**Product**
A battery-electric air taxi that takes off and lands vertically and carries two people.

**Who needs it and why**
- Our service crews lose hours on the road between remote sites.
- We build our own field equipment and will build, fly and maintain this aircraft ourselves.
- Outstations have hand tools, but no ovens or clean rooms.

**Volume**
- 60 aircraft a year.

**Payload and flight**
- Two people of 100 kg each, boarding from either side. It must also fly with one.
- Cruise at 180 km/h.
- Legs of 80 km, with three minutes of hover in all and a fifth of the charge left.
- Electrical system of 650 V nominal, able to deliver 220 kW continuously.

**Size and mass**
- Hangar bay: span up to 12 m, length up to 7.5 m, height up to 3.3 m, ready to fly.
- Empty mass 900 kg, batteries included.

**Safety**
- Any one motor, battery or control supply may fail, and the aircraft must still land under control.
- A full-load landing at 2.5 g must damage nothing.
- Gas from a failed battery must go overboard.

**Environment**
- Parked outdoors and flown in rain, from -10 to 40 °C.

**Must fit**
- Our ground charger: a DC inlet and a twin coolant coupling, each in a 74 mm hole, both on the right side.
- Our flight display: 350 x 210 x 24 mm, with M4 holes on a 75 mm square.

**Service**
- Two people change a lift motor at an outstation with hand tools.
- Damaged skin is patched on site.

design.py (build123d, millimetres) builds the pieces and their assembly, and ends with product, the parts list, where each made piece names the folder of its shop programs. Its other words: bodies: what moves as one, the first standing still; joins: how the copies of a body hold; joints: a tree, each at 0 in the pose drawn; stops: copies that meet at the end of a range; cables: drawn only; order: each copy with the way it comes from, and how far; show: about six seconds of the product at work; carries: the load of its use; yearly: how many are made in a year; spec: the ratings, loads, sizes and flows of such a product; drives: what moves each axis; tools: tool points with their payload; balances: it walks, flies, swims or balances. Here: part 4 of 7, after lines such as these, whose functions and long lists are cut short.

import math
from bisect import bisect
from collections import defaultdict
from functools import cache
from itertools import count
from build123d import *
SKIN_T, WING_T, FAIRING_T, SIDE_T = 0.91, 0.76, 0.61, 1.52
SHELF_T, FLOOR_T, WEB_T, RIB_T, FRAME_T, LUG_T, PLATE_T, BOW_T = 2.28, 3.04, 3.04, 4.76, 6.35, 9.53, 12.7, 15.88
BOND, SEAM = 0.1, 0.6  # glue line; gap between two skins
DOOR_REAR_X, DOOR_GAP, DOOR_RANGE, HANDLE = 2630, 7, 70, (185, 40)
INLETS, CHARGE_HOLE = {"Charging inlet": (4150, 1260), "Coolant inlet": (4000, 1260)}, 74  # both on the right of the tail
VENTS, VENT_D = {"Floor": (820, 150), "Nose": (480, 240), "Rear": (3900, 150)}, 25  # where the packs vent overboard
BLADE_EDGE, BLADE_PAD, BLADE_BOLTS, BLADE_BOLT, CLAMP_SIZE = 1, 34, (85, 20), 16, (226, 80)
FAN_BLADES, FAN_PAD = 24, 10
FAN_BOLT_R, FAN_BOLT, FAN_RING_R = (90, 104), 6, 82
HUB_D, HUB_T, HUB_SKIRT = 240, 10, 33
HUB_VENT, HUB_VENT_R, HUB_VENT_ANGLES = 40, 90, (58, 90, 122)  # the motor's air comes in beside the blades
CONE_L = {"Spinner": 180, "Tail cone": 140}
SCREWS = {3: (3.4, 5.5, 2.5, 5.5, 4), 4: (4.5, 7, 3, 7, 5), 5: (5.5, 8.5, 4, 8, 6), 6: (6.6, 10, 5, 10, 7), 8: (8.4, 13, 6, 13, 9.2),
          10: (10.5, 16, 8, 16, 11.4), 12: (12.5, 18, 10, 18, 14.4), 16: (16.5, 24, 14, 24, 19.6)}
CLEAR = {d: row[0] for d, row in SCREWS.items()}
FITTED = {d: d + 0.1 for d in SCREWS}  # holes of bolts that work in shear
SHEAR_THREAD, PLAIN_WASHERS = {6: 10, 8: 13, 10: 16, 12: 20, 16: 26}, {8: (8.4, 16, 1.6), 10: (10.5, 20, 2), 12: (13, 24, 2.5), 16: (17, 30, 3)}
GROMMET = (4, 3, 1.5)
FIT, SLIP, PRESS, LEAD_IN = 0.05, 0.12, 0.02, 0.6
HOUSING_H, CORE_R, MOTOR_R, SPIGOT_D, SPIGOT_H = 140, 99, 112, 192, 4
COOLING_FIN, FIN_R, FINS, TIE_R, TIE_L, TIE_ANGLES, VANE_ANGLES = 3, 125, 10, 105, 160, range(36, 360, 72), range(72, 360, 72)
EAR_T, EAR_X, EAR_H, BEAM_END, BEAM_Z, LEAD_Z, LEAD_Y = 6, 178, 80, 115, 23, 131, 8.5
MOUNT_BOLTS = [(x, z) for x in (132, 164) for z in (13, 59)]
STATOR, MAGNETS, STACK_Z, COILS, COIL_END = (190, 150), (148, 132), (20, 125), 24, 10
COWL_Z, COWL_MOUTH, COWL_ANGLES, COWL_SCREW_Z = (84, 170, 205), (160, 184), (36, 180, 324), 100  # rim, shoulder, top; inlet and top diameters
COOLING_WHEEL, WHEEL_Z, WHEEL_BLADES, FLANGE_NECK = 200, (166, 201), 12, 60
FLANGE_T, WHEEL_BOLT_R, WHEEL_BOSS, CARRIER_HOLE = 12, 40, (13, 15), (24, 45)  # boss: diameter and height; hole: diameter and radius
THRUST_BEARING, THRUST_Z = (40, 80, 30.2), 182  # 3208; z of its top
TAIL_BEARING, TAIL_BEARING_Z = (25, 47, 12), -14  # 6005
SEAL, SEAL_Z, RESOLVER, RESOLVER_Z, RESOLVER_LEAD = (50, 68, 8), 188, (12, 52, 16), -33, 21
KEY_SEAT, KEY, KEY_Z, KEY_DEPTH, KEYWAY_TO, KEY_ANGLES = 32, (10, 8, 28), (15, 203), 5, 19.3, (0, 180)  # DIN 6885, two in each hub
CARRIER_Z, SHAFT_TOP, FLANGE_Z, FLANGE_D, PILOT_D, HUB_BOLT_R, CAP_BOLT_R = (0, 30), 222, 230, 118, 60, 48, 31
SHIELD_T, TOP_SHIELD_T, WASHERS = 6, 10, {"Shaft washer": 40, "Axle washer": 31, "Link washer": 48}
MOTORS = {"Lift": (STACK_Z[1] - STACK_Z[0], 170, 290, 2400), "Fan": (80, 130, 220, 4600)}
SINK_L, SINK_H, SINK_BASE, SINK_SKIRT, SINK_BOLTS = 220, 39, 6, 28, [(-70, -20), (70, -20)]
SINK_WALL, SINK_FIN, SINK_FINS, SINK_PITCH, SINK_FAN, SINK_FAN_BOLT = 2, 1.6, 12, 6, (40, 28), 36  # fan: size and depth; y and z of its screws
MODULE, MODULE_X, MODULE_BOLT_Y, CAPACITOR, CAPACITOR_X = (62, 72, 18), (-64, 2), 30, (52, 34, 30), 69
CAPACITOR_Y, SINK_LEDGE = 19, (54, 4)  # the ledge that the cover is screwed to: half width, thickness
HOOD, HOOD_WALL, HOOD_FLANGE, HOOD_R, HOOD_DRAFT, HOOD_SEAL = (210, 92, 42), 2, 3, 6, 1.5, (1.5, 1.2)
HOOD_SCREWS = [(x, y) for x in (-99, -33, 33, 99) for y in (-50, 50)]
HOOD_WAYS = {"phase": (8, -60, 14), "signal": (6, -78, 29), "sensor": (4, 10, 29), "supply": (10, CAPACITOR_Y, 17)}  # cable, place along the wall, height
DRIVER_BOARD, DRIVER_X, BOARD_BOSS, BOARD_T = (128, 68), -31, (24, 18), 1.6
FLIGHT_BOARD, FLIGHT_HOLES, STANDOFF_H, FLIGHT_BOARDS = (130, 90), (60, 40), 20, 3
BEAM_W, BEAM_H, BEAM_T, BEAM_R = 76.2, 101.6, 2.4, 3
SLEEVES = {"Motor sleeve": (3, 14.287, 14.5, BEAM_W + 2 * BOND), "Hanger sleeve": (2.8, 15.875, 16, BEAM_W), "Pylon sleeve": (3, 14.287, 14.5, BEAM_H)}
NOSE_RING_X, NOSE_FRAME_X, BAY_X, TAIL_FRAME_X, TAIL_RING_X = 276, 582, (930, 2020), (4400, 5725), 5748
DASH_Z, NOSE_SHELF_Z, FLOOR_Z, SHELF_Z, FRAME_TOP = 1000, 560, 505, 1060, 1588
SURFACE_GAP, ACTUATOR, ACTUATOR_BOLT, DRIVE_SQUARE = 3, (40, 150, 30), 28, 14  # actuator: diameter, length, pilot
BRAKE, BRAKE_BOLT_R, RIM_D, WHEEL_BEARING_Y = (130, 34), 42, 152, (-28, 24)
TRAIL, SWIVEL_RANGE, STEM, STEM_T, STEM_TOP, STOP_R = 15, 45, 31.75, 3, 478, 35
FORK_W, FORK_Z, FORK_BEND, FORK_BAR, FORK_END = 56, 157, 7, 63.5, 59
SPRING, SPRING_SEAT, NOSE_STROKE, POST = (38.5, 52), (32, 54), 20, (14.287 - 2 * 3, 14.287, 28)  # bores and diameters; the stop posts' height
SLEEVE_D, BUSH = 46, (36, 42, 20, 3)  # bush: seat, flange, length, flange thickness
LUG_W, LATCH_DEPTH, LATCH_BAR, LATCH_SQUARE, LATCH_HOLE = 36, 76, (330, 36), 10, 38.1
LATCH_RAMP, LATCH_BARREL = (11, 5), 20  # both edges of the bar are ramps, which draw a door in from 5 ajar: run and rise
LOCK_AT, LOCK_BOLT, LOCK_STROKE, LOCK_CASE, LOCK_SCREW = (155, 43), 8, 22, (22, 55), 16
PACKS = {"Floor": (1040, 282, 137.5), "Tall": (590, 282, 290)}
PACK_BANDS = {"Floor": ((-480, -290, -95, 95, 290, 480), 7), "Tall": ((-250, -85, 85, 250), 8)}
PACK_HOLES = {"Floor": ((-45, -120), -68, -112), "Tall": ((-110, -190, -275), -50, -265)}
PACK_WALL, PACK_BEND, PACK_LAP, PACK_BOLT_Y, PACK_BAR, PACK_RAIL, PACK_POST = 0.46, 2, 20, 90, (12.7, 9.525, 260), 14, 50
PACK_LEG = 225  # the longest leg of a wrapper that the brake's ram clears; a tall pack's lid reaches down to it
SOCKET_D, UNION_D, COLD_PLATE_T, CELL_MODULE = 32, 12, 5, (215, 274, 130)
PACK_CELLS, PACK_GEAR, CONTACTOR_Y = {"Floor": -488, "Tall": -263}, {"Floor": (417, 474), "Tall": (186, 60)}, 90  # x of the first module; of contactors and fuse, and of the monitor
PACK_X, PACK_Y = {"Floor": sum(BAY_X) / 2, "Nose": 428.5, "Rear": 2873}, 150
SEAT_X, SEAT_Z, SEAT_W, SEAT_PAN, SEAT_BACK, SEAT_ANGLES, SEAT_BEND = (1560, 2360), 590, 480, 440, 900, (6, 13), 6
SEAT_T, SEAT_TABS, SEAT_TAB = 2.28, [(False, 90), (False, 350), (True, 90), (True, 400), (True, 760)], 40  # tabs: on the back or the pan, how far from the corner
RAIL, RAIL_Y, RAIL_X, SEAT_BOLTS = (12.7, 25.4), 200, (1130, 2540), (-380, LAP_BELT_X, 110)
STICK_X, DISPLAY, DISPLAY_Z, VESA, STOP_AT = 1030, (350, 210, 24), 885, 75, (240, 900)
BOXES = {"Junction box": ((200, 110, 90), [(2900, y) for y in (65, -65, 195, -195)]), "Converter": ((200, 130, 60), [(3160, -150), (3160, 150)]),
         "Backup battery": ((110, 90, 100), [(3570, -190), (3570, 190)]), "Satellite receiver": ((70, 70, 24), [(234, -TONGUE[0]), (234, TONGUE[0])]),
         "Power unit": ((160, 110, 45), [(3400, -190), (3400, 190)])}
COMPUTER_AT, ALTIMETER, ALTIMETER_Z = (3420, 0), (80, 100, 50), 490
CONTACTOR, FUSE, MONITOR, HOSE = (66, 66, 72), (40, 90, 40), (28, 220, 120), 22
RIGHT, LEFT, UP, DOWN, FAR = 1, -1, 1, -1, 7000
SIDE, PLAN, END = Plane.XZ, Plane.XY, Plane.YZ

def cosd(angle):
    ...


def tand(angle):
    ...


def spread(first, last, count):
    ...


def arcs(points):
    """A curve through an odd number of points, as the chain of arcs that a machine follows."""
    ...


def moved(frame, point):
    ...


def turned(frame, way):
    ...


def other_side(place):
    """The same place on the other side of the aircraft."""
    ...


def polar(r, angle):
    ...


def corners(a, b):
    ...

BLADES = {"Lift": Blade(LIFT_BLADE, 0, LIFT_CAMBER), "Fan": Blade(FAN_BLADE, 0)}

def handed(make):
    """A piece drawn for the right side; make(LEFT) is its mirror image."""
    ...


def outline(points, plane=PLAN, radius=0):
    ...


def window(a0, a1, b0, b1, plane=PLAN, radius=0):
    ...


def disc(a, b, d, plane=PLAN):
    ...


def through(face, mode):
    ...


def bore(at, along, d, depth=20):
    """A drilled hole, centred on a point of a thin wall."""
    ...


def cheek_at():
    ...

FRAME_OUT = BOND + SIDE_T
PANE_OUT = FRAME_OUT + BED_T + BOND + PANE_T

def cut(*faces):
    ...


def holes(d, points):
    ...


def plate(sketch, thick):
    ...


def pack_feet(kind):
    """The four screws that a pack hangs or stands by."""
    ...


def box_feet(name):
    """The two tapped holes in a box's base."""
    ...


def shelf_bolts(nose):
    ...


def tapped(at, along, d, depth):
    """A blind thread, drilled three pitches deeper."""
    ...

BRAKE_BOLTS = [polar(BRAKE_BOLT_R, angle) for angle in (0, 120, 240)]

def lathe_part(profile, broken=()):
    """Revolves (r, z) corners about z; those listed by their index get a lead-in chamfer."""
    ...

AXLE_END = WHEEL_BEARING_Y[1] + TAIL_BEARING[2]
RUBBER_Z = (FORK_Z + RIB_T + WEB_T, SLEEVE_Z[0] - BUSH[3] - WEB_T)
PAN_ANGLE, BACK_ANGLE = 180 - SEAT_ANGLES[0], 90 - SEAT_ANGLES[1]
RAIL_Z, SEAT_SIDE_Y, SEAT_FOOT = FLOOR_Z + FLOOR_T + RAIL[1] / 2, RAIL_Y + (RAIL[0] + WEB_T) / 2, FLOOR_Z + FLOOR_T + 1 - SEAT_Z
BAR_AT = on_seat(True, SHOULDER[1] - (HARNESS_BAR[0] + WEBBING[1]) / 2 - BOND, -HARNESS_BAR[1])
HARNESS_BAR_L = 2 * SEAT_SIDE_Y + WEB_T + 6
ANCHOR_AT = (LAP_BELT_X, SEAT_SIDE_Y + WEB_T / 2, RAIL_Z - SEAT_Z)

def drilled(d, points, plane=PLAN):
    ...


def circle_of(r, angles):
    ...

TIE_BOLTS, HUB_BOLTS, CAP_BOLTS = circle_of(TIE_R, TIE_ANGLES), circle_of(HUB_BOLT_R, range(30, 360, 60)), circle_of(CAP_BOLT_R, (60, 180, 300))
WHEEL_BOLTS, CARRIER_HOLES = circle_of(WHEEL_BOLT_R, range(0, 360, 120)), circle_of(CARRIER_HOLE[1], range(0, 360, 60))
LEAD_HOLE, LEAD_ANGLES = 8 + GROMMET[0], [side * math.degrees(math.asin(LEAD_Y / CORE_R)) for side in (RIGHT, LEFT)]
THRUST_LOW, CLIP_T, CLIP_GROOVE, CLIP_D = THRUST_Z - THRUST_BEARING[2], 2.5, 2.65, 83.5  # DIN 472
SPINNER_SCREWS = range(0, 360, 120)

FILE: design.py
@cache
def make_bottom_shield():
    spigot, seat, pocket, floor = (SPIGOT_D - SLIP) / 2, TAIL_BEARING[1] / 2, RESOLVER[1] / 2 + FIT, TAIL_BEARING_Z + TAIL_BEARING[2]
    with BuildPart() as part:
        lathe_part([(pocket, RESOLVER_Z), (37, RESOLVER_Z), (37, -SHIELD_T), (MOTOR_R, -SHIELD_T), (MOTOR_R, 0), (spigot, 0), (spigot, SPIGOT_H), (90, SPIGOT_H),
                    (90, floor), (seat, floor), (seat, TAIL_BEARING_Z - 1), (20, TAIL_BEARING_Z - 1), (20, RESOLVER_Z + RESOLVER[2]), (pocket, RESOLVER_Z + RESOLVER[2])], (0, 3, 6, 9))
        drilled(CLEAR[6], TIE_BOLTS)
        for x, y in CAP_BOLTS:
            tapped((x, y, RESOLVER_Z), (0, 0, 1), 4, 10)
    return part.part


@cache
def make_top_shield():
    spigot, seat, seal, top = (SPIGOT_D - SLIP) / 2, THRUST_BEARING[1] / 2, SEAL[1] / 2, SEAL_Z + SEAL[2]
    z, groove = HOUSING_H, THRUST_LOW - CLIP_GROOVE
    with BuildPart() as part:
        lathe_part([(seat, z + 4), (90, z + 4), (90, z - SPIGOT_H), (spigot, z - SPIGOT_H), (spigot, z), (MOTOR_R, z), (MOTOR_R, z + TOP_SHIELD_T), (66, z + TOP_SHIELD_T),
                    (47, z + 24), (47, top), (seal, top), (seal, SEAL_Z), (29, SEAL_Z), (29, THRUST_Z + 2), (36, THRUST_Z + 2), (36, THRUST_Z), (seat, THRUST_Z),
                    (seat, THRUST_LOW), (CLIP_D / 2, THRUST_LOW), (CLIP_D / 2, groove), (seat, groove)], (0, 3, 6, 9, 10))
        drilled(6, TIE_BOLTS)
    return part.part


def key_section(length=KEY[2]):
    return window(-KEY[0] / 2, KEY[0] / 2, -length / 2, length / 2, END, KEY[0] / 2 - 0.01)


def key_at(z, angle):
    return Rot(0, 0, angle) * Pos(KEY_SEAT / 2 - KEY_DEPTH, 0, z)


# The ground seats of resolver, small bearing, rotor carrier, thrust bearing and flange: diameter, from, to
SHAFT_SEATS = [(RESOLVER[0] + PRESS, RESOLVER_Z + 2, TAIL_BEARING_Z - 1), (TAIL_BEARING[0] + PRESS / 2, TAIL_BEARING_Z - 1, TAIL_BEARING_Z + TAIL_BEARING[2]),
               (KEY_SEAT + PRESS, CARRIER_Z[0] - 1, CARRIER_Z[1]), (THRUST_BEARING[0] + PRESS / 2, THRUST_LOW, THRUST_Z - 1), (KEY_SEAT + PRESS, THRUST_Z - 1, SHAFT_TOP)]


@cache
def make_shaft():
    stub, tail, hub, thrust, top = ([(d / 2, z0), (d / 2, z1)] for d, z0, z1 in SHAFT_SEATS)
    with BuildPart() as part:
        lathe_part([(0, stub[0][1]), *stub, *tail, (15, tail[1][1]), (15, hub[0][1]), *hub, (17.5, hub[1][1]), (17.5, THRUST_LOW - 12.5), (24, THRUST_LOW - 6), (24, THRUST_LOW),
                    *thrust, *top, (0, SHAFT_TOP)], (1, 3, 7, 14, 16))
        for z in KEY_Z:
            for angle in KEY_ANGLES:
                extrude(key_at(z, angle) * key_section(), amount=KEY[1], mode=Mode.SUBTRACT)
        tapped((0, 0, SHAFT_TOP), (0, 0, -1), 12, 24)
    return part.part


def keyways(z0, z1):
    extrude(window(-KEYWAY_TO, KEYWAY_TO, -(KEY[0] + FIT) / 2, (KEY[0] + FIT) / 2, PLAN.offset(z0)), amount=z1 - z0, mode=Mode.SUBTRACT)


@cache
def make_rotor_carrier():
    (z0, z1), (low, high), r = CARRIER_Z, STACK_Z, MAGNETS[1] / 2 - FIT
    with BuildPart() as part:
        lathe_part([(KEY_SEAT / 2, z0), (28, z0), (28, low - 3), (r + 3, low - 3), (r + 3, low), (r, low), (r, high), (r - 3.5, high), (r - 3.5, z1), (KEY_SEAT / 2, z1)], (0, 6, 9))
        keyways(z0, z1)
        drilled(CARRIER_HOLE[0], CARRIER_HOLES)
    return part.part

@cache
def make_drive_flange():
    neck, top = SEAL[0] / 2, SEAL_Z + SEAL[2] + 3
    with BuildPart() as part:
        lathe_part([(KEY_SEAT / 2, THRUST_Z), (neck, THRUST_Z), (neck, top), (FLANGE_NECK / 2, top + 5), (FLANGE_NECK / 2, FLANGE_Z - FLANGE_T), (FLANGE_D / 2, FLANGE_Z - FLANGE_T), (FLANGE_D / 2, FLANGE_Z),
                    ((PILOT_D - FIT) / 2, FLANGE_Z), ((PILOT_D - FIT) / 2, FLANGE_Z + 4), (22, FLANGE_Z + 4), (22, SHAFT_TOP + 1), (KEY_SEAT / 2, SHAFT_TOP + 1)], (0, 1, 8))
        keyways(THRUST_Z, SHAFT_TOP + 1)
        drilled(8, HUB_BOLTS)
        drilled(5, WHEEL_BOLTS)
    return part.part


@cache
def make_resolver_cap():
    with BuildSketch() as sketch:
        Circle(37)
        holes(CLEAR[4], CAP_BOLTS)
        holes(4 + GROMMET[0], [(RESOLVER_LEAD, 0)])
    return plate(sketch, SIDE_T)


# ---- Rotors and fans

BLADE_HOLES = corners(*BLADE_BOLTS)
HUB_VENTS = circle_of(HUB_VENT_R, [half + angle for half in (0, 180) for angle in HUB_VENT_ANGLES])
FAN_ANGLES = spread(0, 360, FAN_BLADES)[:-1]
FAN_HOLES = [hole for r in FAN_BOLT_R for hole in circle_of(r, FAN_ANGLES)]
ROOT_HOLES = {"Lift": (FITTED[BLADE_BOLT], [(x, y) for x, y in BLADE_HOLES if x > 0]), "Fan": (FITTED[FAN_BOLT], [(r, 0) for r in FAN_BOLT_R])}


@cache
def make_rotor_hub():
    top, r = FLANGE_Z + HUB_T, HUB_D / 2
    with BuildPart() as part:
        lathe_part([(PILOT_D / 2, FLANGE_Z), (r - 3, FLANGE_Z), (r - 3, top - HUB_SKIRT), (r, top - HUB_SKIRT), (r, top - 2), (r - 2, top), (PILOT_D / 2, top)], (0,))
        drilled(CLEAR[8], HUB_BOLTS)
        drilled(FITTED[BLADE_BOLT], BLADE_HOLES)
        drilled(HUB_VENT, HUB_VENTS)
    return part.part


@cache
def make_blade_clamp():
    """A bridge across both blade roots. One lies under them and one on top, so that the blades pull against each other, each bolt in double shear."""
    with BuildSketch() as sketch:
        RectangleRounded(*CLAMP_SIZE, 10)
        holes(FITTED[BLADE_BOLT], BLADE_HOLES)
        holes(SCREWS[8][1] + 1.5, [(x, y) for x, y in HUB_BOLTS if abs(y) < CLAMP_SIZE[1] / 2])
    return plate(sketch, FRAME_T)


PADS = {"Lift": (BLADE_PAD, 160), "Fan": (FAN_PAD, 122)}  # thickness of the root's flats, and the radius that they reach


def pad_cuts(kind):
    thick, reach = PADS[kind]
    return [Solid.make_box(reach, 120, 20, Plane((0, -60, z))) for z in (thick / 2, -thick / 2 - 20)]


@handed
def make_blade(kind):
    """The right-hand blade turns counter-clockwise about z."""
    blade = BLADES[kind]
    with BuildPart() as part:
        add(blade.solid(spread(0, blade.last, 3 * blade.last)))
        add(pad_cuts(kind), mode=Mode.SUBTRACT)
        drilled(*ROOT_HOLES[kind])
    return part.part


@cache
def make_fan_hub():
    top = FLANGE_Z + HUB_T
    with BuildPart() as part:
        lathe_part([(PILOT_D / 2, FLANGE_Z), (MOTOR_R, FLANGE_Z), (MOTOR_R, top), (PILOT_D / 2, top)], (0, 2))
        drilled(CLEAR[8], HUB_BOLTS)
        drilled(FITTED[FAN_BOLT], FAN_HOLES)
        for angle in SPINNER_SCREWS:
            tapped((*polar(MOTOR_R, angle + 180 / FAN_BLADES), FLANGE_Z + HUB_T / 2), (*polar(-1, angle + 180 / FAN_BLADES), 0), 4, 10)
    return part.part


@cache
def make_fan_ring():
    """It lies behind the blade roots and takes half of their pull; two screws clock each blade."""
    with BuildSketch() as sketch:
        Circle(MOTOR_R)
        Circle(FAN_RING_R, mode=Mode.SUBTRACT)
        holes(FAN_BOLT, FAN_HOLES)
    return plate(sketch, LUG_T)


CONE_RIM, CONE_HOLE = 12, 6


def cone_line(name, out=0):
    """A spun cone from its centre hole to its rim, that far outside the mandrel: (r, z) with the rim at z = 0."""
    r, length = MOTOR_R + BOND, CONE_L[name] - CONE_RIM
    shape = lambda t: (r * math.sin(t), CONE_RIM + length * (0.35 * math.cos(t) + 0.65 * math.cos(t) * (1 + math.cos(t)) / 2))
    points = []
    for t in spread(math.asin(CONE_HOLE / 2 / r), math.pi / 2, 20):
        (r0, z0), (r1, z1), (x, z) = shape(t - 1e-4), shape(t + 1e-4), shape(t)
        run = math.hypot(r1 - r0, z1 - z0)
        points.append((x - out * (z1 - z0) / run, z + out * (r1 - r0) / run))
    return points + [(r + out, 0)]


@cache
def make_cone(name):
    inner, outer = ([(r, z, 0) for r, z in cone_line(name, out)] for out in (0, SKIN_T))
    with BuildPart() as part:
        rim_edges = Wire.make_polygon([inner[-2], inner[-1], outer[-1], outer[-2]], close=False).edges()
        revolve(SIDE * Face(Wire([*arcs(inner[:-1]), *arcs(outer[:-1]), *rim_edges, Edge.make_line(inner[0], outer[0])])), Axis.Z)
        for angle, z, d in CONE_HOLES[name]:
            bore((*polar(MOTOR_R, angle), z), (*polar(1, angle), 0), d)
    return part.part


CONE_HOLES = {"Spinner": [(angle, HUB_T / 2 - 1, CLEAR[4]) for angle in SPINNER_SCREWS], "Tail cone": [(0, SHIELD_T + 8, 9)]}


# ---- Inverter and flight computer

MODULE_BOLTS = [(x, side * MODULE_BOLT_Y) for x in MODULE_X for side in (RIGHT, LEFT)]
BOARD_BOLTS = [(x + way * BOARD_BOSS[0], side * BOARD_BOSS[1]) for x, way in zip(MODULE_X, (-1, 1)) for side in (RIGHT, LEFT)]
SINK_HALF = BEAM_W / 2 + BOND + SINK_WALL
SINK_FAN_BOLTS = [(side * SINK_FAN_BOLT, SINK_FAN_BOLT) for side in (RIGHT, LEFT)]


@cache
def sink_section():
    """The beam's top closes the channels between the fins, and the fans blow through them."""
    with BuildSketch() as sketch:
        add([window(-SINK_HALF, SINK_HALF, -SINK_SKIRT, SINK_H), window(-SINK_LEDGE[0], SINK_LEDGE[0], SINK_H - SINK_LEDGE[1], SINK_H)])
        cut(window(SINK_WALL - SINK_HALF, SINK_HALF - SINK_WALL, -FAR, SINK_H - SINK_BASE))
        with Locations((0, SINK_H / 2)), GridLocations(SINK_PITCH, 0, SINK_FINS, 1):
            Rectangle(SINK_FIN, SINK_H)
    return sketch.sketch


@cache
def make_heat_sink():
    with BuildPart() as part:
        extrude(END * sink_section(), amount=SINK_L / 2, both=True)
        drilled(CLEAR[6], SINK_BOLTS, SIDE)
        drilled(4, MODULE_BOLTS)
        drilled(3, HOOD_SCREWS)
        for y, z in SINK_FAN_BOLTS:
            tapped((SINK_L / 2, y, z), (-1, 0, 0), 3, 9)
    return part.part


HOOD_Z = SINK_H + HOOD_SEAL[1]


def hood_way(name, side):
    """Where a cable meets the outside of the cover, and its way out. The supply comes in at the end, the others at the sides."""
    (_, along, high), (length, width, _) = HOOD_WAYS[name], HOOD
    lean, (flat, up) = (high - HOOD_SEAL[1]) * tand(HOOD_DRAFT), polar(1, HOOD_DRAFT)
    if name == "supply":
        return Vector(length / 2 - lean, side * along, SINK_H + high), Vector(flat, 0, up)
    return Vector(along, side * (width / 2 - lean), SINK_H + high), Vector(0, side * flat, up)


def hood_body(inset):
    length, width, height = HOOD
    with BuildPart() as part:
        extrude(window(inset - length / 2, length / 2 - inset, inset - width / 2, width / 2 - inset, PLAN.offset(HOOD_Z), HOOD_R + 3 - inset), amount=height - inset, taper=HOOD_DRAFT)
        fillet(part.edges().group_by(Axis.Z)[-1], HOOD_R - inset)
    return part.part


def hood_rim(z):
    with BuildSketch(PLAN.offset(z)) as sketch:
        RectangleRounded(SINK_L, 2 * SINK_LEDGE[0], 4)
        RectangleRounded(HOOD[0] - 2 * HOOD_WALL, HOOD[1] - 2 * HOOD_WALL, HOOD_R + 3 - HOOD_WALL, mode=Mode.SUBTRACT)
        holes(CLEAR[3], HOOD_SCREWS)
    return sketch.sketch


@cache
def make_inverter_cover(ways=True):
    with BuildPart() as part:
        add(hood_body(0))
        extrude(hood_rim(HOOD_Z), amount=HOOD_FLANGE)
        add(hood_body(HOOD_WALL), mode=Mode.SUBTRACT)
        for name, (d, *_) in HOOD_WAYS.items() if ways else ():
            for side in (RIGHT, LEFT):
                bore(*hood_way(name, side), d + GROMMET[0])
    return part.part


def make_board(size, bolts):
    with BuildPart() as part:
        with BuildSketch():
            Rectangle(*size)
            holes(3.2, bolts)
        extrude(amount=BOARD_T)
    return part.part


@cache
def make_driver_board():
    return make_board(DRIVER_BOARD, [(x - DRIVER_X, y) for x, y in BOARD_BOLTS])


@cache
def make_flight_board():
    return make_board(FLIGHT_BOARD, corners(*FLIGHT_HOLES))


@cache
def make_computer_lid():
    with BuildSketch() as sketch:
        RectangleRounded(FLIGHT_BOARD[0] + 10, FLIGHT_BOARD[1] + 10, 6)
        holes(CLEAR[3], corners(*FLIGHT_HOLES))
    return plate(sketch, SIDE_T)


# ---- Battery packs. x runs along a pack; its origin is over its middle, level with the top of the bars that it hangs by.
# Bands hold wrapper and lid together against the 0.2 bar at which the burst disc opens, and the bars clamp their ends on the end frames

PACK_TOP = -PACK_BAR[1]


def pack_floor(kind):
    return PACK_TOP - PACKS[kind][2] + PACK_WALL


def wrapper_top(kind):
    return min(PACK_TOP - PACK_WALL - PACK_BEND, pack_floor(kind) + PACK_LEG)


def pack_inside(kind):
    """The box's section inside. Above a tall pack's wrapper it steps out to the lid."""
    half, top, step = PACKS[kind][1] / 2 - PACK_WALL, PACK_TOP - PACK_WALL, wrapper_top(kind) + BOND
    face = window(-half, half, pack_floor(kind), top, radius=PACK_BEND + 1)
    if kind == "Tall":
        face += window(-half - PACK_WALL, half + PACK_WALL, pack_floor(kind), top, radius=PACK_BEND + 1) & window(-FAR, FAR, step, FAR)
    return face


def pack_side_bolts(kind):
    return [(way * (PACKS[kind][0] - PLATE_T) / 2, z) for way in (-1, 1) for z in PACK_HOLES[kind][0]]


def pack_ports(kind):
    _, socket, union = PACK_HOLES[kind]
    holes(SOCKET_D, [(0, socket)])
    holes(UNION_D, [(0, union)])


@cache
def make_pack_wrapper(kind):
    (length, width, _), floor = PACKS[kind], pack_floor(kind)
    with BuildPart() as part:
        extrude((window(-width / 2, width / 2, floor - PACK_WALL, 50, END, PACK_BEND + PACK_WALL) - window(PACK_WALL - width / 2, width / 2 - PACK_WALL, floor, 60, END, PACK_BEND))
                & window(-FAR, FAR, -FAR, wrapper_top(kind), END), amount=length / 2, both=True)
        drilled(CLEAR[5], pack_side_bolts(kind), SIDE)
        if kind == "Tall":
            drilled(CLEAR[6], pack_feet(kind))
    return part.part


@cache
def make_pack_lid(kind):
    length, y = PACKS[kind][0], PACKS[kind][1] / 2 + BOND
    with BuildPart() as part:
        extrude((window(-y - PACK_WALL, y + PACK_WALL, -200, PACK_TOP, END, PACK_BEND + PACK_WALL) - window(-y, y, -210, PACK_TOP - PACK_WALL, END, PACK_BEND))
                & window(-FAR, FAR, wrapper_top(kind) - PACK_LAP, 0, END), amount=length / 2, both=True)
        drilled(CLEAR[6], pack_feet(kind))
    return part.part


def pack_end_outline(kind):
    half, (low, high) = PACKS[kind][1] / 2 - PACK_WALL - PACK_RAIL, (pack_floor(kind) + PACK_RAIL, PACK_TOP - PACK_WALL - PACK_RAIL)
    with BuildSketch() as sketch:
        add(pack_inside(kind))
        cut(*(window(*sorted((side * PACK_POST / 2, side * half)), low, high, radius=8) for side in (RIGHT, LEFT)))
        if kind == "Tall":
            cut(window(10 - PACK_POST / 2, PACK_POST / 2 - 10, PACK_HOLES[kind][2] + 20, PACK_HOLES[kind][1] - 30, radius=8))
        pack_ports(kind)
    return sketch.sketch


def pack_end_threads(kind):
    """Through the frame's rails: where each starts, its way in, and its size."""
    half, edges = PACKS[kind][1] / 2 - PACK_WALL, [(PACK_TOP - PACK_WALL, DOWN)] + [(pack_floor(kind), UP)] * (kind == "Tall")
    return [thread for side in (RIGHT, LEFT) for thread in (*(((side * PACK_BOLT_Y, z, 0), (0, way, 0), 6) for z, way in edges),
                                                            *(((side * half, z, 0), (-side, 0, 0), 5) for z in PACK_HOLES[kind][0]))]


@cache
def make_pack_end(kind):
    with BuildPart() as part:
        extrude(pack_end_outline(kind), amount=PLATE_T / 2, both=True)
        for start, way, d in pack_end_threads(kind):
            bore(start, way, d, 2 * PACK_RAIL + 2)
    return part.part


@cache
def make_pack_wall(kind):
    """It closes the fire box inside an end frame; the pressure holds it on."""
    with BuildSketch() as sketch:
        add(pack_inside(kind))
        pack_ports(kind)
    return plate(sketch, PACK_WALL)


@cache
def make_pack_band(kind):
    half, low, high = PACKS[kind][1] / 2 + PACK_WALL + 2 * BOND, PACK_TOP - PACKS[kind][2] - BOND, PACK_TOP + BOND
    side, rail = PACK_BANDS[kind][1], PACK_BAR[1] - 0.5
    with BuildSketch() as sketch:
        add(window(-half - side, half + side, low - rail, high + rail, radius=5))
        cut(window(-half, half, low, high, radius=PACK_BEND))
    return plate(sketch, FRAME_T)


@cache
def make_pack_bar():
    wide, high, length = PACK_BAR
    with BuildPart() as part:
        Box(wide, length, high)
        drilled(CLEAR[6], [(0, side * PACK_BOLT_Y) for side in (RIGHT, LEFT)])
    return part.part


def cold_plate_size(kind):
    return PACKS[kind][0] - 2 * PLATE_T - 4, CELL_MODULE[1], COLD_PLATE_T


# ================================================================ Bought parts

def block(length, width, height, radius=3):
    extrude(window(-length / 2, length / 2, -width / 2, width / 2, radius=radius), amount=height)


def ring(bore_d, d, z0, z1, broken=(0, 1, 2, 3)):
    lathe_part([(bore_d / 2, z0), (d / 2, z0), (d / 2, z1), (bore_d / 2, z1)], broken)


def hexagon(across, z=0):
    return outline(circle_of(across / 2 / cosd(30), range(0, 360, 60)), PLAN.offset(z))


def sockets(d, points, z, depth):
    """Tapped holes of a bought part; a negative depth goes down."""
    extrude(Sketch([disc(x, y, d, PLAN.offset(z)) for x, y in points]), amount=depth, mode=Mode.SUBTRACT)


@cache
def make_screw(d, length):
    _, head, socket, *_ = SCREWS[d]
    with BuildPart() as part:
        lathe_part([(0, -length), (d / 2, -length), (d / 2, 0), (head / 2, 0), (head / 2, d), (0, d)])
        extrude(hexagon(socket, d), amount=-0.55 * d, mode=Mode.SUBTRACT)
    return part.part


@cache
def make_button_screw(d, length):
    with BuildPart() as part:
        lathe_part([(0, -length), (d / 2, -length), (d / 2, 0), (0.95 * d, 0), (0.95 * d, 0.08 * d), (0.75 * d, 0.36 * d), (0.4 * d, 0.55 * d), (0, 0.55 * d)])
        extrude(hexagon(0.6 * d, 0.55 * d), amount=-0.35 * d, mode=Mode.SUBTRACT)
    return part.part


@cache
def make_nut(d):
    *_, across, height = SCREWS[d]
    with BuildPart() as part:
        extrude(hexagon(across), amount=0.74 * height)
        extrude(disc(0, 0, 0.9 * across), amount=height)
        drilled(d, [(0, 0)])
    return part.part


@cache
def make_pin(d, length):
    with BuildPart() as part:
        lathe_part([(0, 0), (d / 2, 0), (d / 2, length), (0, length)], (1, 2))
    return part.part


@cache
def make_ring(bore_d, d, height, broken=(0, 1, 2, 3)):
    with BuildPart() as part:
        ring(bore_d, d, 0, height, broken)
    return part.part


def make_bearing_ring(size, outer):
    bore_d, d, width = size
    middle = round(bore_d + 0.3 * (d - bore_d))
    return make_ring(middle + 0.1, d, width, (1, 2)) if outer else make_ring(bore_d, middle, width, (0, 3))


@cache
def make_key():
    with BuildPart() as part:
        extrude(key_section(), amount=KEY[1])
    return part.part


@cache
def make_circlip():
    with BuildPart() as part:
        ring(73, CLIP_D - 0.05, 0, CLIP_T, ())
        through(window(0, FAR, -5, 5), Mode.SUBTRACT)
    return part.part


@cache
def make_stator(kind):
    (outer, inner), low, stack = STATOR, STACK_Z[0], MOTORS[kind][0]
    with BuildPart() as part:
        ring(inner, outer, low, low + stack, (1, 2))
        with BuildSketch(PLAN.offset(low - COIL_END)):
            with PolarLocations((outer + inner) / 4 - 1, COILS):
                Rectangle(13, 18)
        extrude(amount=stack + 2 * COIL_END)
    return part.part


@cache
def make_cooling_wheel():
    """Its straight blades blow either way round. Three screws through steel bushes hold it up against the drive flange."""
    (low, high), r, neck, top = WHEEL_Z, COOLING_WHEEL / 2, FLANGE_NECK / 2 + 0.2, FLANGE_Z - FLANGE_T
    with BuildPart() as part:
        lathe_part([(neck, top), (neck, high + 4), (50, high + 4), (50, low), (r, low), (r, low + 2), (52, low + 2), (52, high + 7), (neck + 5, high + 7), (neck + 5, top)], (0,))
        for angle in spread(0, 360, WHEEL_BLADES)[:-1]:
            extrude(Rot(0, 0, angle) * outline([(51, low + 1), (r - 1, low + 1), (r - 1, high - 13), (r - 14, high), (51, high)], SIDE), amount=1, both=True)
        extrude(Sketch([disc(x, y, WHEEL_BOSS[0], PLAN.offset(top)) for x, y in WHEEL_BOLTS]), amount=-WHEEL_BOSS[1])
        drilled(CLEAR[5], WHEEL_BOLTS)
    return part.part


@cache
def make_power_module():
    length, width, height = MODULE
    with BuildPart() as part:
        block(length, width, 5)
        block(length, 2 * MODULE_BOLT_Y - 12, height - 2)
        extrude(Sketch([disc(x, y, 7) for x, y in corners(*BOARD_BOSS)]), amount=height)
        drilled(CLEAR[4], [(0, side * MODULE_BOLT_Y) for side in (RIGHT, LEFT)])
        sockets(3, corners(*BOARD_BOSS), height, -9)
    return part.part


@cache
def make_sink_fan():
    size, depth = SINK_FAN
    with BuildPart() as part:
        with BuildSketch(END):
            add(window(-size, size, BOND, size, radius=2))
            with Locations((-size / 2, size / 2), (size / 2, size / 2)):
                Circle(size / 2 - 1.5, mode=Mode.SUBTRACT)
                Circle(size / 4)
                with PolarLocations(size / 3 + 0.5, 5):
                    Rectangle(size / 4, 2)
            holes(CLEAR[3], SINK_FAN_BOLTS)
        extrude(amount=depth)
    return part.part


@cache
def make_block(size, feet=()):
    with BuildPart() as part:
        block(*size, radius=min(size) / 8)
        if feet:
            sockets(6, feet, 0, 14)
    return part.part


def make_box(name):
    return make_block(BOXES[name][0], tuple(box_feet(name)))


ALTIMETER_FEET = tuple((0, side * (ALTIMETER[1] / 2 - 12)) for side in (RIGHT, LEFT))


@cache
def make_standoff():
    with BuildPart() as part:
        extrude(hexagon(5.5), amount=STANDOFF_H)
        extrude(disc(0, 0, 3), amount=-8)
        sockets(3, [(0, 0)], STANDOFF_H, -9)
    return part.part


@cache
def make_actuator_case():
    """Its flange bears on z = 0; the output leaves toward -z."""
    d, length, pilot = ACTUATOR
    with BuildPart() as part:
        lathe_part([(10.05, -4), (pilot / 2, -4), (pilot / 2, 0), (d / 2, 0), (d / 2, length), (0, length), (0, 25), (10.05, 25)], (1, 4))
        block(2 * ACTUATOR_BOLT + 12, 24, 5, 6)
        sockets(20.1, [(0, 0)], 0, 25)
        drilled(CLEAR[4], [(way * ACTUATOR_BOLT, 0) for way in (-1, 1)])
    return part.part


@cache
def make_actuator_output():
    shoulder = -RIB_T - SURFACE_GAP
    with BuildPart() as part:
        lathe_part([(0, shoulder), (10, shoulder), (10, 24.9), (0, 24.9)])
        extrude(window(-DRIVE_SQUARE / 2, DRIVE_SQUARE / 2, -DRIVE_SQUARE / 2, DRIVE_SQUARE / 2, PLAN.offset(shoulder), 1.5), amount=-10)
    return part.part


@cache
def make_tyre(size, rim_d):
    d, width = size
    with BuildPart() as part:
        revolve(window(rim_d / 2 - width, d / 2, -width / 2, width / 2, SIDE, 0.44 * width) & window(rim_d / 2, FAR, -FAR, FAR, SIDE), Axis.Z)
    return part.part


@cache
def make_main_rim():
    """z points outboard; the inboard side is the brake drum."""
    (z0, z1), seat, width, drum = WHEEL_BEARING_Y, (TAIL_BEARING[1] - PRESS) / 2, TAIL_BEARING[2], BRAKE[0] / 2 + 1
    with BuildPart() as part:
        lathe_part([(seat, z0), (30, z0), (30, -12), (drum, -12), (drum, -50), (RIM_D / 2, -50), (RIM_D / 2, 50), (RIM_D / 2 - 4, 50), (RIM_D / 2 - 4, 0), (30, 0),
                    (30, AXLE_END), (seat, AXLE_END), (seat, z1), (20, z1), (20, z0 + width), (seat, z0 + width)], (0, 11))
    return part.part


@cache
def make_brake():
    with BuildPart() as part:
        lathe_part([(16, 0), (BRAKE[0] / 2, 0), (BRAKE[0] / 2, BRAKE[1] + 10), (34, BRAKE[1] + 10), (34, 14), (16, 14)], (1, 2))
        sockets(6, BRAKE_BOLTS, 0, 14)
    return part.part


NOSE_RIM_D = 80


@cache
def make_nose_rim():
    half = FORK_W / 2 - 0.2
    with BuildPart() as part:
        lathe_part([(6.05, -half), (14, -half), (14, -8), (NOSE_RIM_D / 2 - 4, -8), (NOSE_RIM_D / 2 - 4, -24), (NOSE_RIM_D / 2, -24), (NOSE_RIM_D / 2, 24),
                    (NOSE_RIM_D / 2 - 4, 24), (NOSE_RIM_D / 2 - 4, 8), (14, 8), (14, half), (6.05, half)])
    return part.part


@cache
def make_bush():
    seat, flange, length, thick = BUSH
    r = (STEM + 2 * FIT) / 2
    with BuildPart() as part:
        lathe_part([(r, -length), (seat / 2, -length), (seat / 2, 0), (flange / 2, 0), (flange / 2, thick), (r, thick)], (1,))
    return part.part


@cache
def make_rubber_spring():
    """As fitted: 13 shorter than free, which gives 2.7 kN."""
    with BuildPart() as part:
        ring(*SPRING, *RUBBER_Z, (1, 2))
    return part.part


LATCH_FLANGE, LATCH_SPINDLE, LATCH_NUT, LATCH_NUT_Z = PANE_OUT - FRAME_OUT + 0.3, 14, (LATCH_BARREL, 28, 6), -SIDE_T - 0.2


@cache
def make_latch_body():
    r, end = LATCH_SPINDLE / 2 + FIT, 0.5 - LATCH_DEPTH
    with BuildPart() as part:
        lathe_part([(r, end), (LATCH_BARREL / 2, end), (LATCH_BARREL / 2, 0), (17, 0), (17, LATCH_FLANGE), (r, LATCH_FLANGE)], (1,))
    return part.part


@cache
def make_latch_handle():
    low = LATCH_FLANGE + BOND
    with BuildPart() as part:
        extrude(window(-HANDLE[0] / 2, HANDLE[0] / 2, -HANDLE[1] / 2, HANDLE[1] / 2, PLAN.offset(low), HANDLE[1] / 2 - 0.1), amount=4)
        lathe_part([(0, -LATCH_DEPTH), (LATCH_SPINDLE / 2, -LATCH_DEPTH), (LATCH_SPINDLE / 2, low), (0, low)])
        extrude(window(-LATCH_SQUARE / 2, LATCH_SQUARE / 2, -LATCH_SQUARE / 2, LATCH_SQUARE / 2, PLAN.offset(-LATCH_DEPTH), 1), amount=0.3 - LUG_T)
        sockets(8, [(0, 0)], -LATCH_DEPTH - LUG_T, 18)
    return part.part


LOCK_ROOM = (14, 10 - LOCK_CASE[1], 14 - LOCK_CASE[1] + LOCK_STROKE)  # the plunger's diameter, and the two ends of its travel


@cache
def make_lock_case():
    """Its flange bears on z = 0; the bolt leaves toward +z."""
    (d, length), (plunger, low, high) = LOCK_CASE, LOCK_ROOM
    with BuildPart() as part:
        extrude(window(-LOCK_SCREW - 6, LOCK_SCREW + 6, -d / 2 - 1, d / 2 + 1, radius=5), amount=-4)
        extrude(disc(0, 0, d), amount=-length)
        sockets(plunger + 2 * FIT, [(0, 0)], low, high - low)
        sockets(LOCK_BOLT + 2 * FIT, [(0, 0)], high, -high)
        drilled(CLEAR[4], [(way * LOCK_SCREW, 0) for way in (-1, 1)])
    return part.part


@cache
def make_lock_bolt():
    (plunger, low, high), r, tip = LOCK_ROOM, LOCK_BOLT / 2, RIB_T + 3
    with BuildPart() as part:
        lathe_part([(0, low), (plunger / 2, low), (plunger / 2, high - LOCK_STROKE), (r, high - LOCK_STROKE), (r, tip - 3), (r - 1.5, tip), (0, tip)])
    return part.part


@cache
def make_anchor_nut():
    with BuildPart() as part:
        extrude(window(-18, 18, -6, 6, radius=5), amount=1)
        extrude(disc(0, 0, 8), amount=7)
        drilled(5, [(0, 0)])
    return part.part


@cache
def make_probe(length):
    with BuildPart() as part:
        lathe_part([(0, -25), (5.95, -25), (5.95, 0.1), (10, 0.1), (6, length / 4), (4, length / 3), (4, length - 8), (1.5, length), (0, length)])
    return part.part


@cache
def make_cheek_probe():
    """Its needle points forward from a short stalk."""
    with BuildPart() as part:
        add(make_probe(36))
        add(Solid.make_cone(3.5, 1.5, 90, Plane((0, 0, 24), z_dir=turned(cheek_at().inverse(), x_way(-1)))))
    return part.part


@cache
def make_display():
    width, height, depth = DISPLAY
    with BuildPart() as part:
        block(width, height, depth, 12)
        sockets(4, corners(VESA / 2, VESA / 2), 0, 10)
    return part.part


@cache
def make_stop_switch():
    with BuildPart() as part:
        lathe_part([(0, -45), (11, -45), (11, 0), (15, 0), (15, 8), (9, 8), (9, 18), (20, 18), (20, 26), (12, 31), (0, 32)])
    return part.part


@cache
def make_stick():
    with BuildPart() as part:
        lathe_part([(0, 0), (42, 0), (42, 50), (24, 80), (10, 90), (10, 250), (17, 265), (19, 330), (24, 365), (16, 385), (0, 390)])
        sockets(6, [(0, side * 30) for side in (RIGHT, LEFT)], 0, 14)
    return part.part


@cache
def make_pack_socket():
    r = SOCKET_D / 2 - FIT
    with BuildPart() as part:
        lathe_part([(0, -PLATE_T - 6), (r, -PLATE_T - 6), (r, 0), (23, 0), (23, 3), (18, 3), (18, 8), (0, 8)])
    return part.part


@cache
def make_burst_disc():
    r = SOCKET_D / 2 - FIT
    with BuildPart() as part:
        lathe_part([(0, -PLATE_T), (r, -PLATE_T), (r, 0), (r + 5, 0), (r + 5, 2), (HOSE / 2, 2), (HOSE / 2, 8), (HOSE / 2 - 1, 8), (HOSE / 2 - 1, 0.3 - PLATE_T), (0, 0.3 - PLATE_T)])
    return part.part


@cache
def make_coolant_union():
    r = UNION_D / 2 - FIT
    with BuildPart() as part:
        lathe_part([(r - 1.5, -PLATE_T - 3), (r, -PLATE_T - 3), (r, 0), (r + 4, 0), (r + 4, 2), (r, 2), (r, 8), (r - 1.5, 8)])
    return part.part


@cache
def make_grommet(d):
    more, flange, neck = GROMMET
    r = (d + more) / 2
    with BuildPart() as part:
        lathe_part([(d / 2, -neck), (r, -neck), (r, 0), (r + more / 2, 0), (r + more / 2, flange), (d / 2, flange)], (1,))
    return part.part


@cache
def make_cover_seal():
    with BuildPart() as part:
        extrude(hood_rim(SINK_H), amount=HOOD_SEAL[0])
    return part.part


@cache
def make_vent_outlet():
    r = VENT_D / 2 - BOND
    with BuildPart() as part:
        lathe_part([(HOSE / 2 - 1, -25), (HOSE / 2, -25), (HOSE / 2, -5), (r, -5), (r, 0), (r + 5, 0), (r + 5, 1), (HOSE / 2 - 1, 1)])
    return part.part


@cache
def make_charging_inlet():
    r = CHARGE_HOLE / 2
    with BuildPart() as part:
        lathe_part([(0, -60), (r - 2, -60), (r - 2, 0), (r + 8, 0), (r + 8, 2), (r, 2), (r, 4), (0, 4)])
    return part.part


# ================================================================ Where each copy goes, and when

PLACES, BODIES, JOINS, ORDER = defaultdict(list), defaultdict(list), [], []
JOINTS, DRIVES, STOPS, CABLES, SHEAR_BOLTS = [], [], [], [], set()
SIDES = (RIGHT, LEFT)


def x_way(travel):
    return travel, 0, 0


def y_way(travel):
    return 0, travel, 0


def z_way(travel):
    return 0, 0, travel


def join(kind, copy, *others):
    JOINS.extend([copy, other, kind] for other in others)


class Stage:
    """Steps of the assembly, given in a frame of their own and for the right side. A way leads from a copy's place outward."""

    def __init__(self, steps, frame=Location(), side=RIGHT, body="airframe"):
        self.steps, self.frame, self.side, self.body = steps, frame, side, body
        self.hand = "Right" if side == RIGHT else "Left"

    def at(self, frame=Location(), side=None, body=None):
        return Stage(self.steps, self.frame * frame, side or self.side, body or self.body)

    def unmirrored(self, frame=Location()):
        return Stage(self.steps, self.place(frame), RIGHT, self.body)

    def bench(self, frame=Location(), body=None):
        """A group that is built aside."""
        return Stage([], self.frame * frame, self.side, body or self.body)

    def place(self, place, flat=False):
        place = self.frame * (place.location if isinstance(place, Plane) else place)
        return place if self.side == RIGHT else other_side(place) * Rot(180 * flat, 0, 0)

    def point(self, point):
        x, y, z = moved(self.frame, point)
        return [round(x, 3), round(self.side * y, 3), round(z, 3)]

    def way(self, way):
        x, y, z = turned(self.frame, way)
        return [round(x, 6), round(self.side * y, 6), round(z, 6)]

    def copy(self, name, place=Location(), flat=False):
        PLACES[name].append(self.place(place, flat))
        BODIES[self.body].append(f"{name}-{len(PLACES[name])}")
        return BODIES[self.body][-1]

    def put(self, copies, way=None):
        step = {"put": copies}
        if isinstance(way, list):
            step["path"] = [self.way(move) for move in way]
        elif way is not None:
            step |= {"from": self.way(Vector(way).normalized()), "travel": round(Vector(way).length)}
        self.steps.append(step)

    def fit(self, name, place=Location(), way=None, flat=False, **joins):
        copy = self.copy(name, place, flat)
        self.put([copy], way)
        for kind, others in joins.items():
            join(kind, copy, *([others] if isinstance(others, str) else others))
        return copy

    def plate(self, name, place=Location(), way=None, **joins):
        return self.fit(name, place, way, flat=True, **joins)

    def handed(self, name, place=Location(), way=None, **joins):
        return self.fit(f"{self.hand} {name}", place, way, **joins)

    def take(self, bench, name, way=None):
        name = f"{name} {1 + sum(step.get('group', '').rstrip('0123456789') == name + ' ' for step in ORDER)}"
        ORDER.append({"group": name, "steps": bench.steps})
        self.put(["@" + name], way)

    def row(self, name, seats, out, travel, onward=()):
        copies = [self.copy(name, Plane(seat, z_dir=out)) for seat in seats]
        self.put(copies, [Vector(out) * travel, *onward] if onward else Vector(out) * travel)
        return copies

    def screws(self, d, length, seats, out, kind="Screw", onward=()):
        return self.row(f"{kind} M{d}x{length}", seats, out, length + 3, onward)

    def bolts(self, d, length, seats, out, grip, head_way=(), nut_way=()):
        self.screws(d, length, seats, out, onward=head_way)
        self.row(f"Nut M{d}", [Vector(seat) - Vector(out) * grip for seat in seats], -Vector(out), length - grip + 3, nut_way)

    def shear_screws(self, d, seats, out, grip, onward=()):
        length = math.ceil(grip) + SHEAR_THREAD[d]
        SHEAR_BOLTS.add((d, length))
        self.screws(d, length, seats, out, "Shear bolt", onward)

    def shear_bolts(self, d, seats, out, grip, head_way=(), nut_way=()):
        """They go in wet with sealant."""
        self.shear_screws(d, seats, out, grip, head_way)
        for name, depth in ((f"Washer M{d}", grip), (f"Nut M{d}", grip + PLAIN_WASHERS[d][2])):
            self.row(name, [Vector(seat) - Vector(out) * depth for seat in seats], -Vector(out), SHEAR_THREAD[d] + 3, nut_way)

    def grommet(self, d, spot, out, wall):
        self.fit(f"Grommet {d}", Plane(spot, z_dir=out), Vector(out) * 6, press=wall)

    def hinge(self, name, at, axis, on="airframe", **more):
        JOINTS.append({"name": name, "type": "hinge", "on": on, "moves": name, "at": self.point(at), "axis": self.way(axis), **more})


def at_z(z, points):
    return [(x, y, z) for x, y in points]


def at_y(y, points):
    return [(x, y, z) for x, z in points]


def at_x(x, points):
    return [(x, y, z) for y, z in points]


UPWARD, DOWNWARD, AFT, FORWARD, OUTWARD, INWARD = z_way(1), z_way(-1), x_way(1), x_way(-1), y_way(1), y_way(-1)


def fit_bearing(still, turning, name, z, way, presses_on, presses_in=None):
    inner, outer = turning.copy(f"{name} inner ring", Pos(0, 0, z)), still.copy(f"{name} outer ring", Pos(0, 0, z))
    still.put([inner, outer], way)
    for copy, seat in ((inner, presses_on), (outer, presses_in)):
        if seat:
            join("press", copy, seat)
    return inner, outer

def build_drive(stage, name, kind):
    """A motor with its bearings, seal, resolver and output flange, built on the bench. A lift motor blows its own air; a fan's lies in the jet."""
    (_, rated, peak, speed), winding, magnet = MOTORS[kind], *{"Lift": ("Stator", "Magnet ring"), "Fan": ("Fan stator", "Fan magnet ring")}[kind]
    rotor = stage.bench(body=name)
    shaft = rotor.fit("Shaft")
    for angle in KEY_ANGLES:
        rotor.fit("Key", key_at(KEY_Z[0], angle), (*polar(15, angle), 0))
    carrier = rotor.fit("Rotor carrier", way=z_way(-150), press=shaft)
    magnets = rotor.fit(magnet, Pos(0, 0, STACK_Z[0]), z_way(210), glue=carrier)
    fit_bearing(rotor.at(body="airframe"), rotor, "Small bearing", TAIL_BEARING_Z, z_way(-35), shaft)

    head = stage.bench()
    shield = head.fit("Top shield")
    inner, _ = fit_bearing(head, head.at(body=name), "Thrust bearing", THRUST_LOW, z_way(-50), None, shield)
    join("press", inner, shaft)
    head.fit("Circlip", Pos(0, 0, THRUST_LOW - CLIP_T), z_way(-20))
    head.fit("Shaft seal", Pos(0, 0, SEAL_Z), z_way(12), press=shield)

    drive = stage.bench()
    turning = drive.at(body=name)
    housing = drive.fit("Motor housing")
    stator = drive.fit(winding, way=z_way(135), glue=housing)
    for angle in LEAD_ANGLES:
        drive.grommet(8, (*polar(CORE_R, angle), LEAD_Z), (*polar(1, angle), 0), housing)
    bottom = drive.fit("Bottom shield", way=z_way(-10))
    drive.take(rotor, "motor rotor", z_way(175))
    drive.take(head, "top shield", z_way(80))
    drive.row("Tie bolt", at_z(-SHIELD_T, TIE_BOLTS), DOWNWARD, TIE_L + 3)
    for angle in KEY_ANGLES:
        turning.fit("Key", key_at(KEY_Z[1], angle), [(*polar(5.5, angle), 0), z_way(45)])
    output = turning.bench()
    output.fit("Drive flange", press=shaft)
    if kind == "Lift":
        output.fit("Cooling wheel", way=z_way(-45))
        output.screws(5, 25, at_z(FLANGE_Z - FLANGE_T - WHEEL_BOSS[1], WHEEL_BOLTS), DOWNWARD)
    turning.take(output, "drive flange", z_way(65))
    turning.fit("Shaft washer", Pos(0, 0, SHAFT_TOP + 1 + RIB_T / 2), z_way(25))
    turning.screws(12, 25, [(0, 0, SHAFT_TOP + 1 + RIB_T)], UPWARD)
    turning.fit("Resolver rotor", Pos(0, 0, RESOLVER_Z + 3), z_way(-20), press=shaft)
    drive.fit("Resolver stator", Pos(0, 0, RESOLVER_Z), z_way(-20), glue=bottom)
    cap = drive.fit("Resolver cap", Pos(0, 0, RESOLVER_Z - SIDE_T / 2), z_way(-5))
    drive.grommet(4, (RESOLVER_LEAD, 0, RESOLVER_Z - SIDE_T), DOWNWARD, cap)
    drive.screws(4, 10, at_z(RESOLVER_Z - SIDE_T, CAP_BOLTS), DOWNWARD)
    if kind == "Lift":
        drive.fit("Motor cowl", way=z_way(160))
        for angle in COWL_ANGLES:
            drive.screws(4, 8, [(*polar(FIN_R + BOND + FAIRING_T, angle), COWL_SCREW_Z)], (*polar(1, angle), 0), "Button screw")
    drive.hinge(name, (0, 0, THRUST_Z - THRUST_BEARING[2] / 2), UPWARD)
    DRIVES.append({"joint": name, "by": [stator, magnets], "rated": rated, "peak": peak, "speed": 6 * speed})
    return drive, housing, bottom


def bolt_drive(stage):
    half = BEAM_W / 2 + BOND + EAR_T
    stage.bolts(8, 100, at_y(half, MOUNT_BOLTS), OUTWARD, 2 * half)


def fit_sleeves(stage, name, middles, out, beam):
    length = SLEEVES[name][3]
    join("glue", beam, *stage.row(name, [Vector(middle) - Vector(out) * length / 2 for middle in middles], out, length + 5))


def fit_inverter(stage):
    inverter, top = stage.bench(), SINK_H + MODULE[2]
    sink = inverter.fit("Heat sink")
    inverter.put([inverter.copy("Power module", Pos(x, 0, SINK_H)) for x in MODULE_X], z_way(20))
    inverter.screws(4, 12, at_z(SINK_H + 5, MODULE_BOLTS), UPWARD)
    for side in SIDES:
        inverter.fit("Link capacitor", Pos(CAPACITOR_X, side * CAPACITOR_Y, SINK_H), z_way(25), glue=sink)
    inverter.fit("Driver board", Pos(DRIVER_X, 0, top), z_way(25))
    inverter.screws(3, 8, at_z(top + BOARD_T, BOARD_BOLTS), UPWARD)
    inverter.fit("Cover seal", way=z_way(35))
    hood = inverter.bench()
    cover = hood.fit("Inverter cover")
    for name, (d, *_) in HOOD_WAYS.items():
        for side in SIDES:
            hood.grommet(d, *hood_way(name, side), cover)
    inverter.take(hood, "inverter cover", z_way(40))
    inverter.screws(3, 10, at_z(HOOD_Z + HOOD_FLANGE, HOOD_SCREWS), UPWARD)
    inverter.fit("Sink fan", Pos(SINK_L / 2, 0, 0), x_way(30))
    inverter.screws(3, 35, at_x(SINK_L / 2 + SINK_FAN[1], SINK_FAN_BOLTS), AFT)
    stage.take(inverter, "inverter", z_way(40))
    stage.bolts(6, 90, at_y(SINK_HALF, SINK_BOLTS), OUTWARD, 2 * SINK_HALF)


def blade_name(kind, hand):
    return f"{kind} blade {'CCW' if hand == RIGHT else 'CW'}"


def fit_lift_rotor(stage, hand):
    rotor, low = stage.bench(), FLANGE_Z + HUB_T + FRAME_T
    rotor.fit("Rotor hub")
    rotor.fit("Blade clamp", Pos(0, 0, low - FRAME_T / 2), z_way(50))
    rotor.put([rotor.copy(blade_name("Lift", hand), Pos(0, 0, low + BLADE_PAD / 2) * Rot(0, 0, angle)) for angle in (0, 180)], z_way(50))
    rotor.fit("Blade clamp", Pos(0, 0, low + BLADE_PAD + FRAME_T / 2), z_way(50))
    rotor.shear_bolts(BLADE_BOLT, at_z(FLANGE_Z, BLADE_HOLES), DOWNWARD, HUB_T + BLADE_PAD + 2 * FRAME_T)
    stage.take(rotor, "lift rotor", z_way(40))
    stage.screws(8, 25, at_z(FLANGE_Z + HUB_T, HUB_BOLTS), UPWARD, onward=[z_way(30)])


def fit_fan(stage, hand):
    fan, top = stage.bench(), FLANGE_Z + HUB_T
    fan.fit("Fan hub")
    fan.put([fan.copy(blade_name("Fan", hand), Rot(0, 0, angle) * Pos(0, 0, FLANGE_Z - FAN_PAD / 2)) for angle in FAN_ANGLES], z_way(-30))
    fan.fit("Fan ring", Pos(0, 0, FLANGE_Z - FAN_PAD - LUG_T / 2), z_way(-30))
    fan.shear_screws(FAN_BOLT, at_z(top, FAN_HOLES), UPWARD, HUB_T + FAN_PAD)
    stage.take(fan, "fan", z_way(200))
    stage.screws(8, 25, at_z(top, HUB_BOLTS), UPWARD)
    spinner = stage.at(Rot(0, 0, 180 / FAN_BLADES))
    spinner.fit("Spinner", Pos(0, 0, FLANGE_Z + 1), z_way(170))
    for angle in SPINNER_SCREWS:
        spinner.screws(4, 10, [(*polar(MOTOR_R + BOND + SKIN_T, angle), FLANGE_Z + HUB_T / 2)], (*polar(1, angle), 0), "Button screw")


PACK_AT = {"Nose": Pos(PACK_X["Nose"], 0, NOSE_SHELF_Z + SHELF_T + PACKS["Tall"][2] + 2 * PACK_BAR[1]) * Rot(0, 0, 90), "Rear": Pos(PACK_X["Rear"], 0, SHELF_Z) * Rot(0, 0, -90),
           **{side: Pos(PACK_X["Floor"], side * PACK_Y, FLOOR_Z) for side in SIDES}}


def pack_contents(kind):
    """The modules on their cold plate, and the switchgear: in a long pack beside them, in a tall one on top of them."""
    (length, _, height), base, first, (x, monitor_x) = CELL_MODULE, pack_floor(kind) + COLD_PLATE_T, PACK_CELLS[kind], PACK_GEAR[kind]
    if kind == "Floor":
        return [Pos(first + k * (length + 2) + length / 2, 0, base) for k in range(4)], \
            [("Pack fuse", Pos(x, 0, base)), ("Pack monitor", Pos(monitor_x, 0, base)), *(("Contactor", Pos(x, side * CONTACTOR_Y, base)) for side in SIDES)]
    lying = lambda size, x, y, z: Pos(x - size[2] / 2, y, z + size[0] / 2) * Rot(0, 90, 0)
    return [lying(CELL_MODULE, first + k * (height + 2) + height / 2, 0, base) for k in range(4)], \
        [("Pack fuse", Pos(x, 0, base + length)), ("Pack monitor", lying(MONITOR, monitor_x, 0, base + length)), *(("Contactor", lying(CONTACTOR, x, side * CONTACTOR_Y, base + length)) for side in SIDES)]


def fit_pack(stage, kind, way, hangs=True):
    """The bars on one side are clamped by the screws that mount the pack; a tall pack's other two have screws of their own."""
    (length, width, height), (_, socket_z, union_z) = PACKS[kind], PACK_HOLES[kind]
    pack, reach, own = stage.bench(), (length - PLATE_T) / 2, lambda name: name if kind == "Floor" else f"Tall {name.lower()}"
    wrapper, ends, walls = pack.fit(own("Pack wrapper")), {}, []
    for end in (-1, 1):
        ends[end] = pack.plate(own("Pack end"), END.offset(end * reach), x_way(20 * end), glue=wrapper)
        walls.append(pack.plate(own("Pack wall"), END.offset(end * (reach - (PLATE_T + PACK_WALL) / 2 - BOND)), [x_way(-5 * end), z_way(height + 10)], glue=ends[end]))
    cold = pack.fit(own("Cold plate"), Pos(0, 0, pack_floor(kind)), z_way(height + 10), glue=wrapper)
    places, gear = pack_contents(kind)
    modules = [pack.fit("Cell module", place, z_way(height + 10), glue=cold) for place in places]
    for name, place in gear:
        pack.fit(name, place, z_way(height), glue=cold if kind == "Floor" else modules[2 if name == "Pack monitor" else 3])
    for end, name in ((1, "Pack socket"), (-1, "Burst disc")):
        for part, z in ((name, socket_z), ("Coolant union", union_z)):
            pack.fit(part, Plane((end * length / 2, 0, z), z_dir=x_way(end)), x_way(25 * end), glue=ends[end])
    lid = pack.fit(own("Pack lid"), way=z_way(40), glue=[wrapper, *ends.values()])
    for x in sorted(PACK_BANDS[kind][0], key=abs):
        pack.plate(own("Pack band"), END.offset(x), x_way(math.copysign(length / 2 + 20, x) - x), glue=[wrapper, lid])
    for side in SIDES:
        pack.screws(5, 10, at_y(side * width / 2, pack_side_bolts(kind)), y_way(side), "Button screw")
    for up, sheet in ((UP, lid), (DOWN, wrapper))[:1 + (kind == "Tall")]:
        z = PACK_TOP - height / 2 + up * (height + PACK_BAR[1]) / 2
        for end in ends:
            pack.fit("Pack bar", Pos(end * reach, 0, z), z_way(15 * up), glue=sheet)
        if hangs == (up == DOWN):
            pack.screws(6, 20, at_z(z + up * PACK_BAR[1] / 2, pack_feet(kind)), z_way(up))
    stage.take(pack, "pack", way)


def fit_boxes(stage, nose):
    for name, (_, places) in BOXES.items():
        for x, y in places:
            if (x < NOSE_FRAME_X) == nose:
                stage.fit(name, Pos(x, y, SHELF_T / 2), z_way(130))
    stage.screws(6, 12, at_z(-SHELF_T / 2, shelf_bolts(nose)), DOWNWARD)


def fit_flight_computer(stage):
    """Three like boards in a stack, which vote."""
    spots, z = corners(*FLIGHT_HOLES), 0
    for level in range(FLIGHT_BOARDS + 1):
        stage.row("Standoff", at_z(z, spots), UPWARD, 12)
        if level == 0:
            stage.row("Nut M3", at_z(-SHELF_T, spots), DOWNWARD, 10)
        z += STANDOFF_H
        if level < FLIGHT_BOARDS:
            stage.fit("Flight board", Pos(0, 0, z), z_way(60))
            z += BOARD_T
    stage.fit("Computer lid", Pos(0, 0, z + SIDE_T / 2), z_way(40))
    stage.screws(3, 8, at_z(z + SIDE_T, spots), UPWARD)


def fit_seat(stage):
    seat = stage.bench()
    shell = seat.fit("Seat shell")
    plates = [seat.at(side=side).plate("Seat side", SIDE.offset(-SEAT_SIDE_Y), (20, 0, -26), glue=shell) for side in SIDES]
    seat.fit("Harness bar", SIDE.location * Pos(*BAR_AT, 0), y_way(HARNESS_BAR_L + 10), glue=plates)
    seat.fit("Seat cushion", Rot(0, SEAT_ANGLES[0], 0) * Rot(0, 0, 180) * Pos(0, 0, SEAT_T), z_way(80), glue=shell)
    for name in ("Back cushion", "Head cushion"):
        seat.fit(name, Rot(0, -BACK_ANGLE, 0) * Pos(0, 0, SEAT_T), (-80, 0, 20), glue=shell)
    anchors = [seat.at(side=side).fit("Belt anchor", Plane(ANCHOR_AT, OUTWARD, UPWARD), y_way(60)) for side in SIDES]
    seat.fit("Harness", linked=anchors)
    seat.steps[-1]["in_place"] = "threaded"
    stage.take(seat, "seat", z_way(200))
    for side in SIDES:
        flank, (x, y, z), away = stage.at(side=side), ANCHOR_AT, [y_way(50), z_way(400)]
        flank.screws(8, 16, [(along, y, z) for along in SEAT_BOLTS if along != x], OUTWARD, onward=away)
        flank.screws(8, 20, [(x, y + WEB_T, z)], OUTWARD, onward=away)
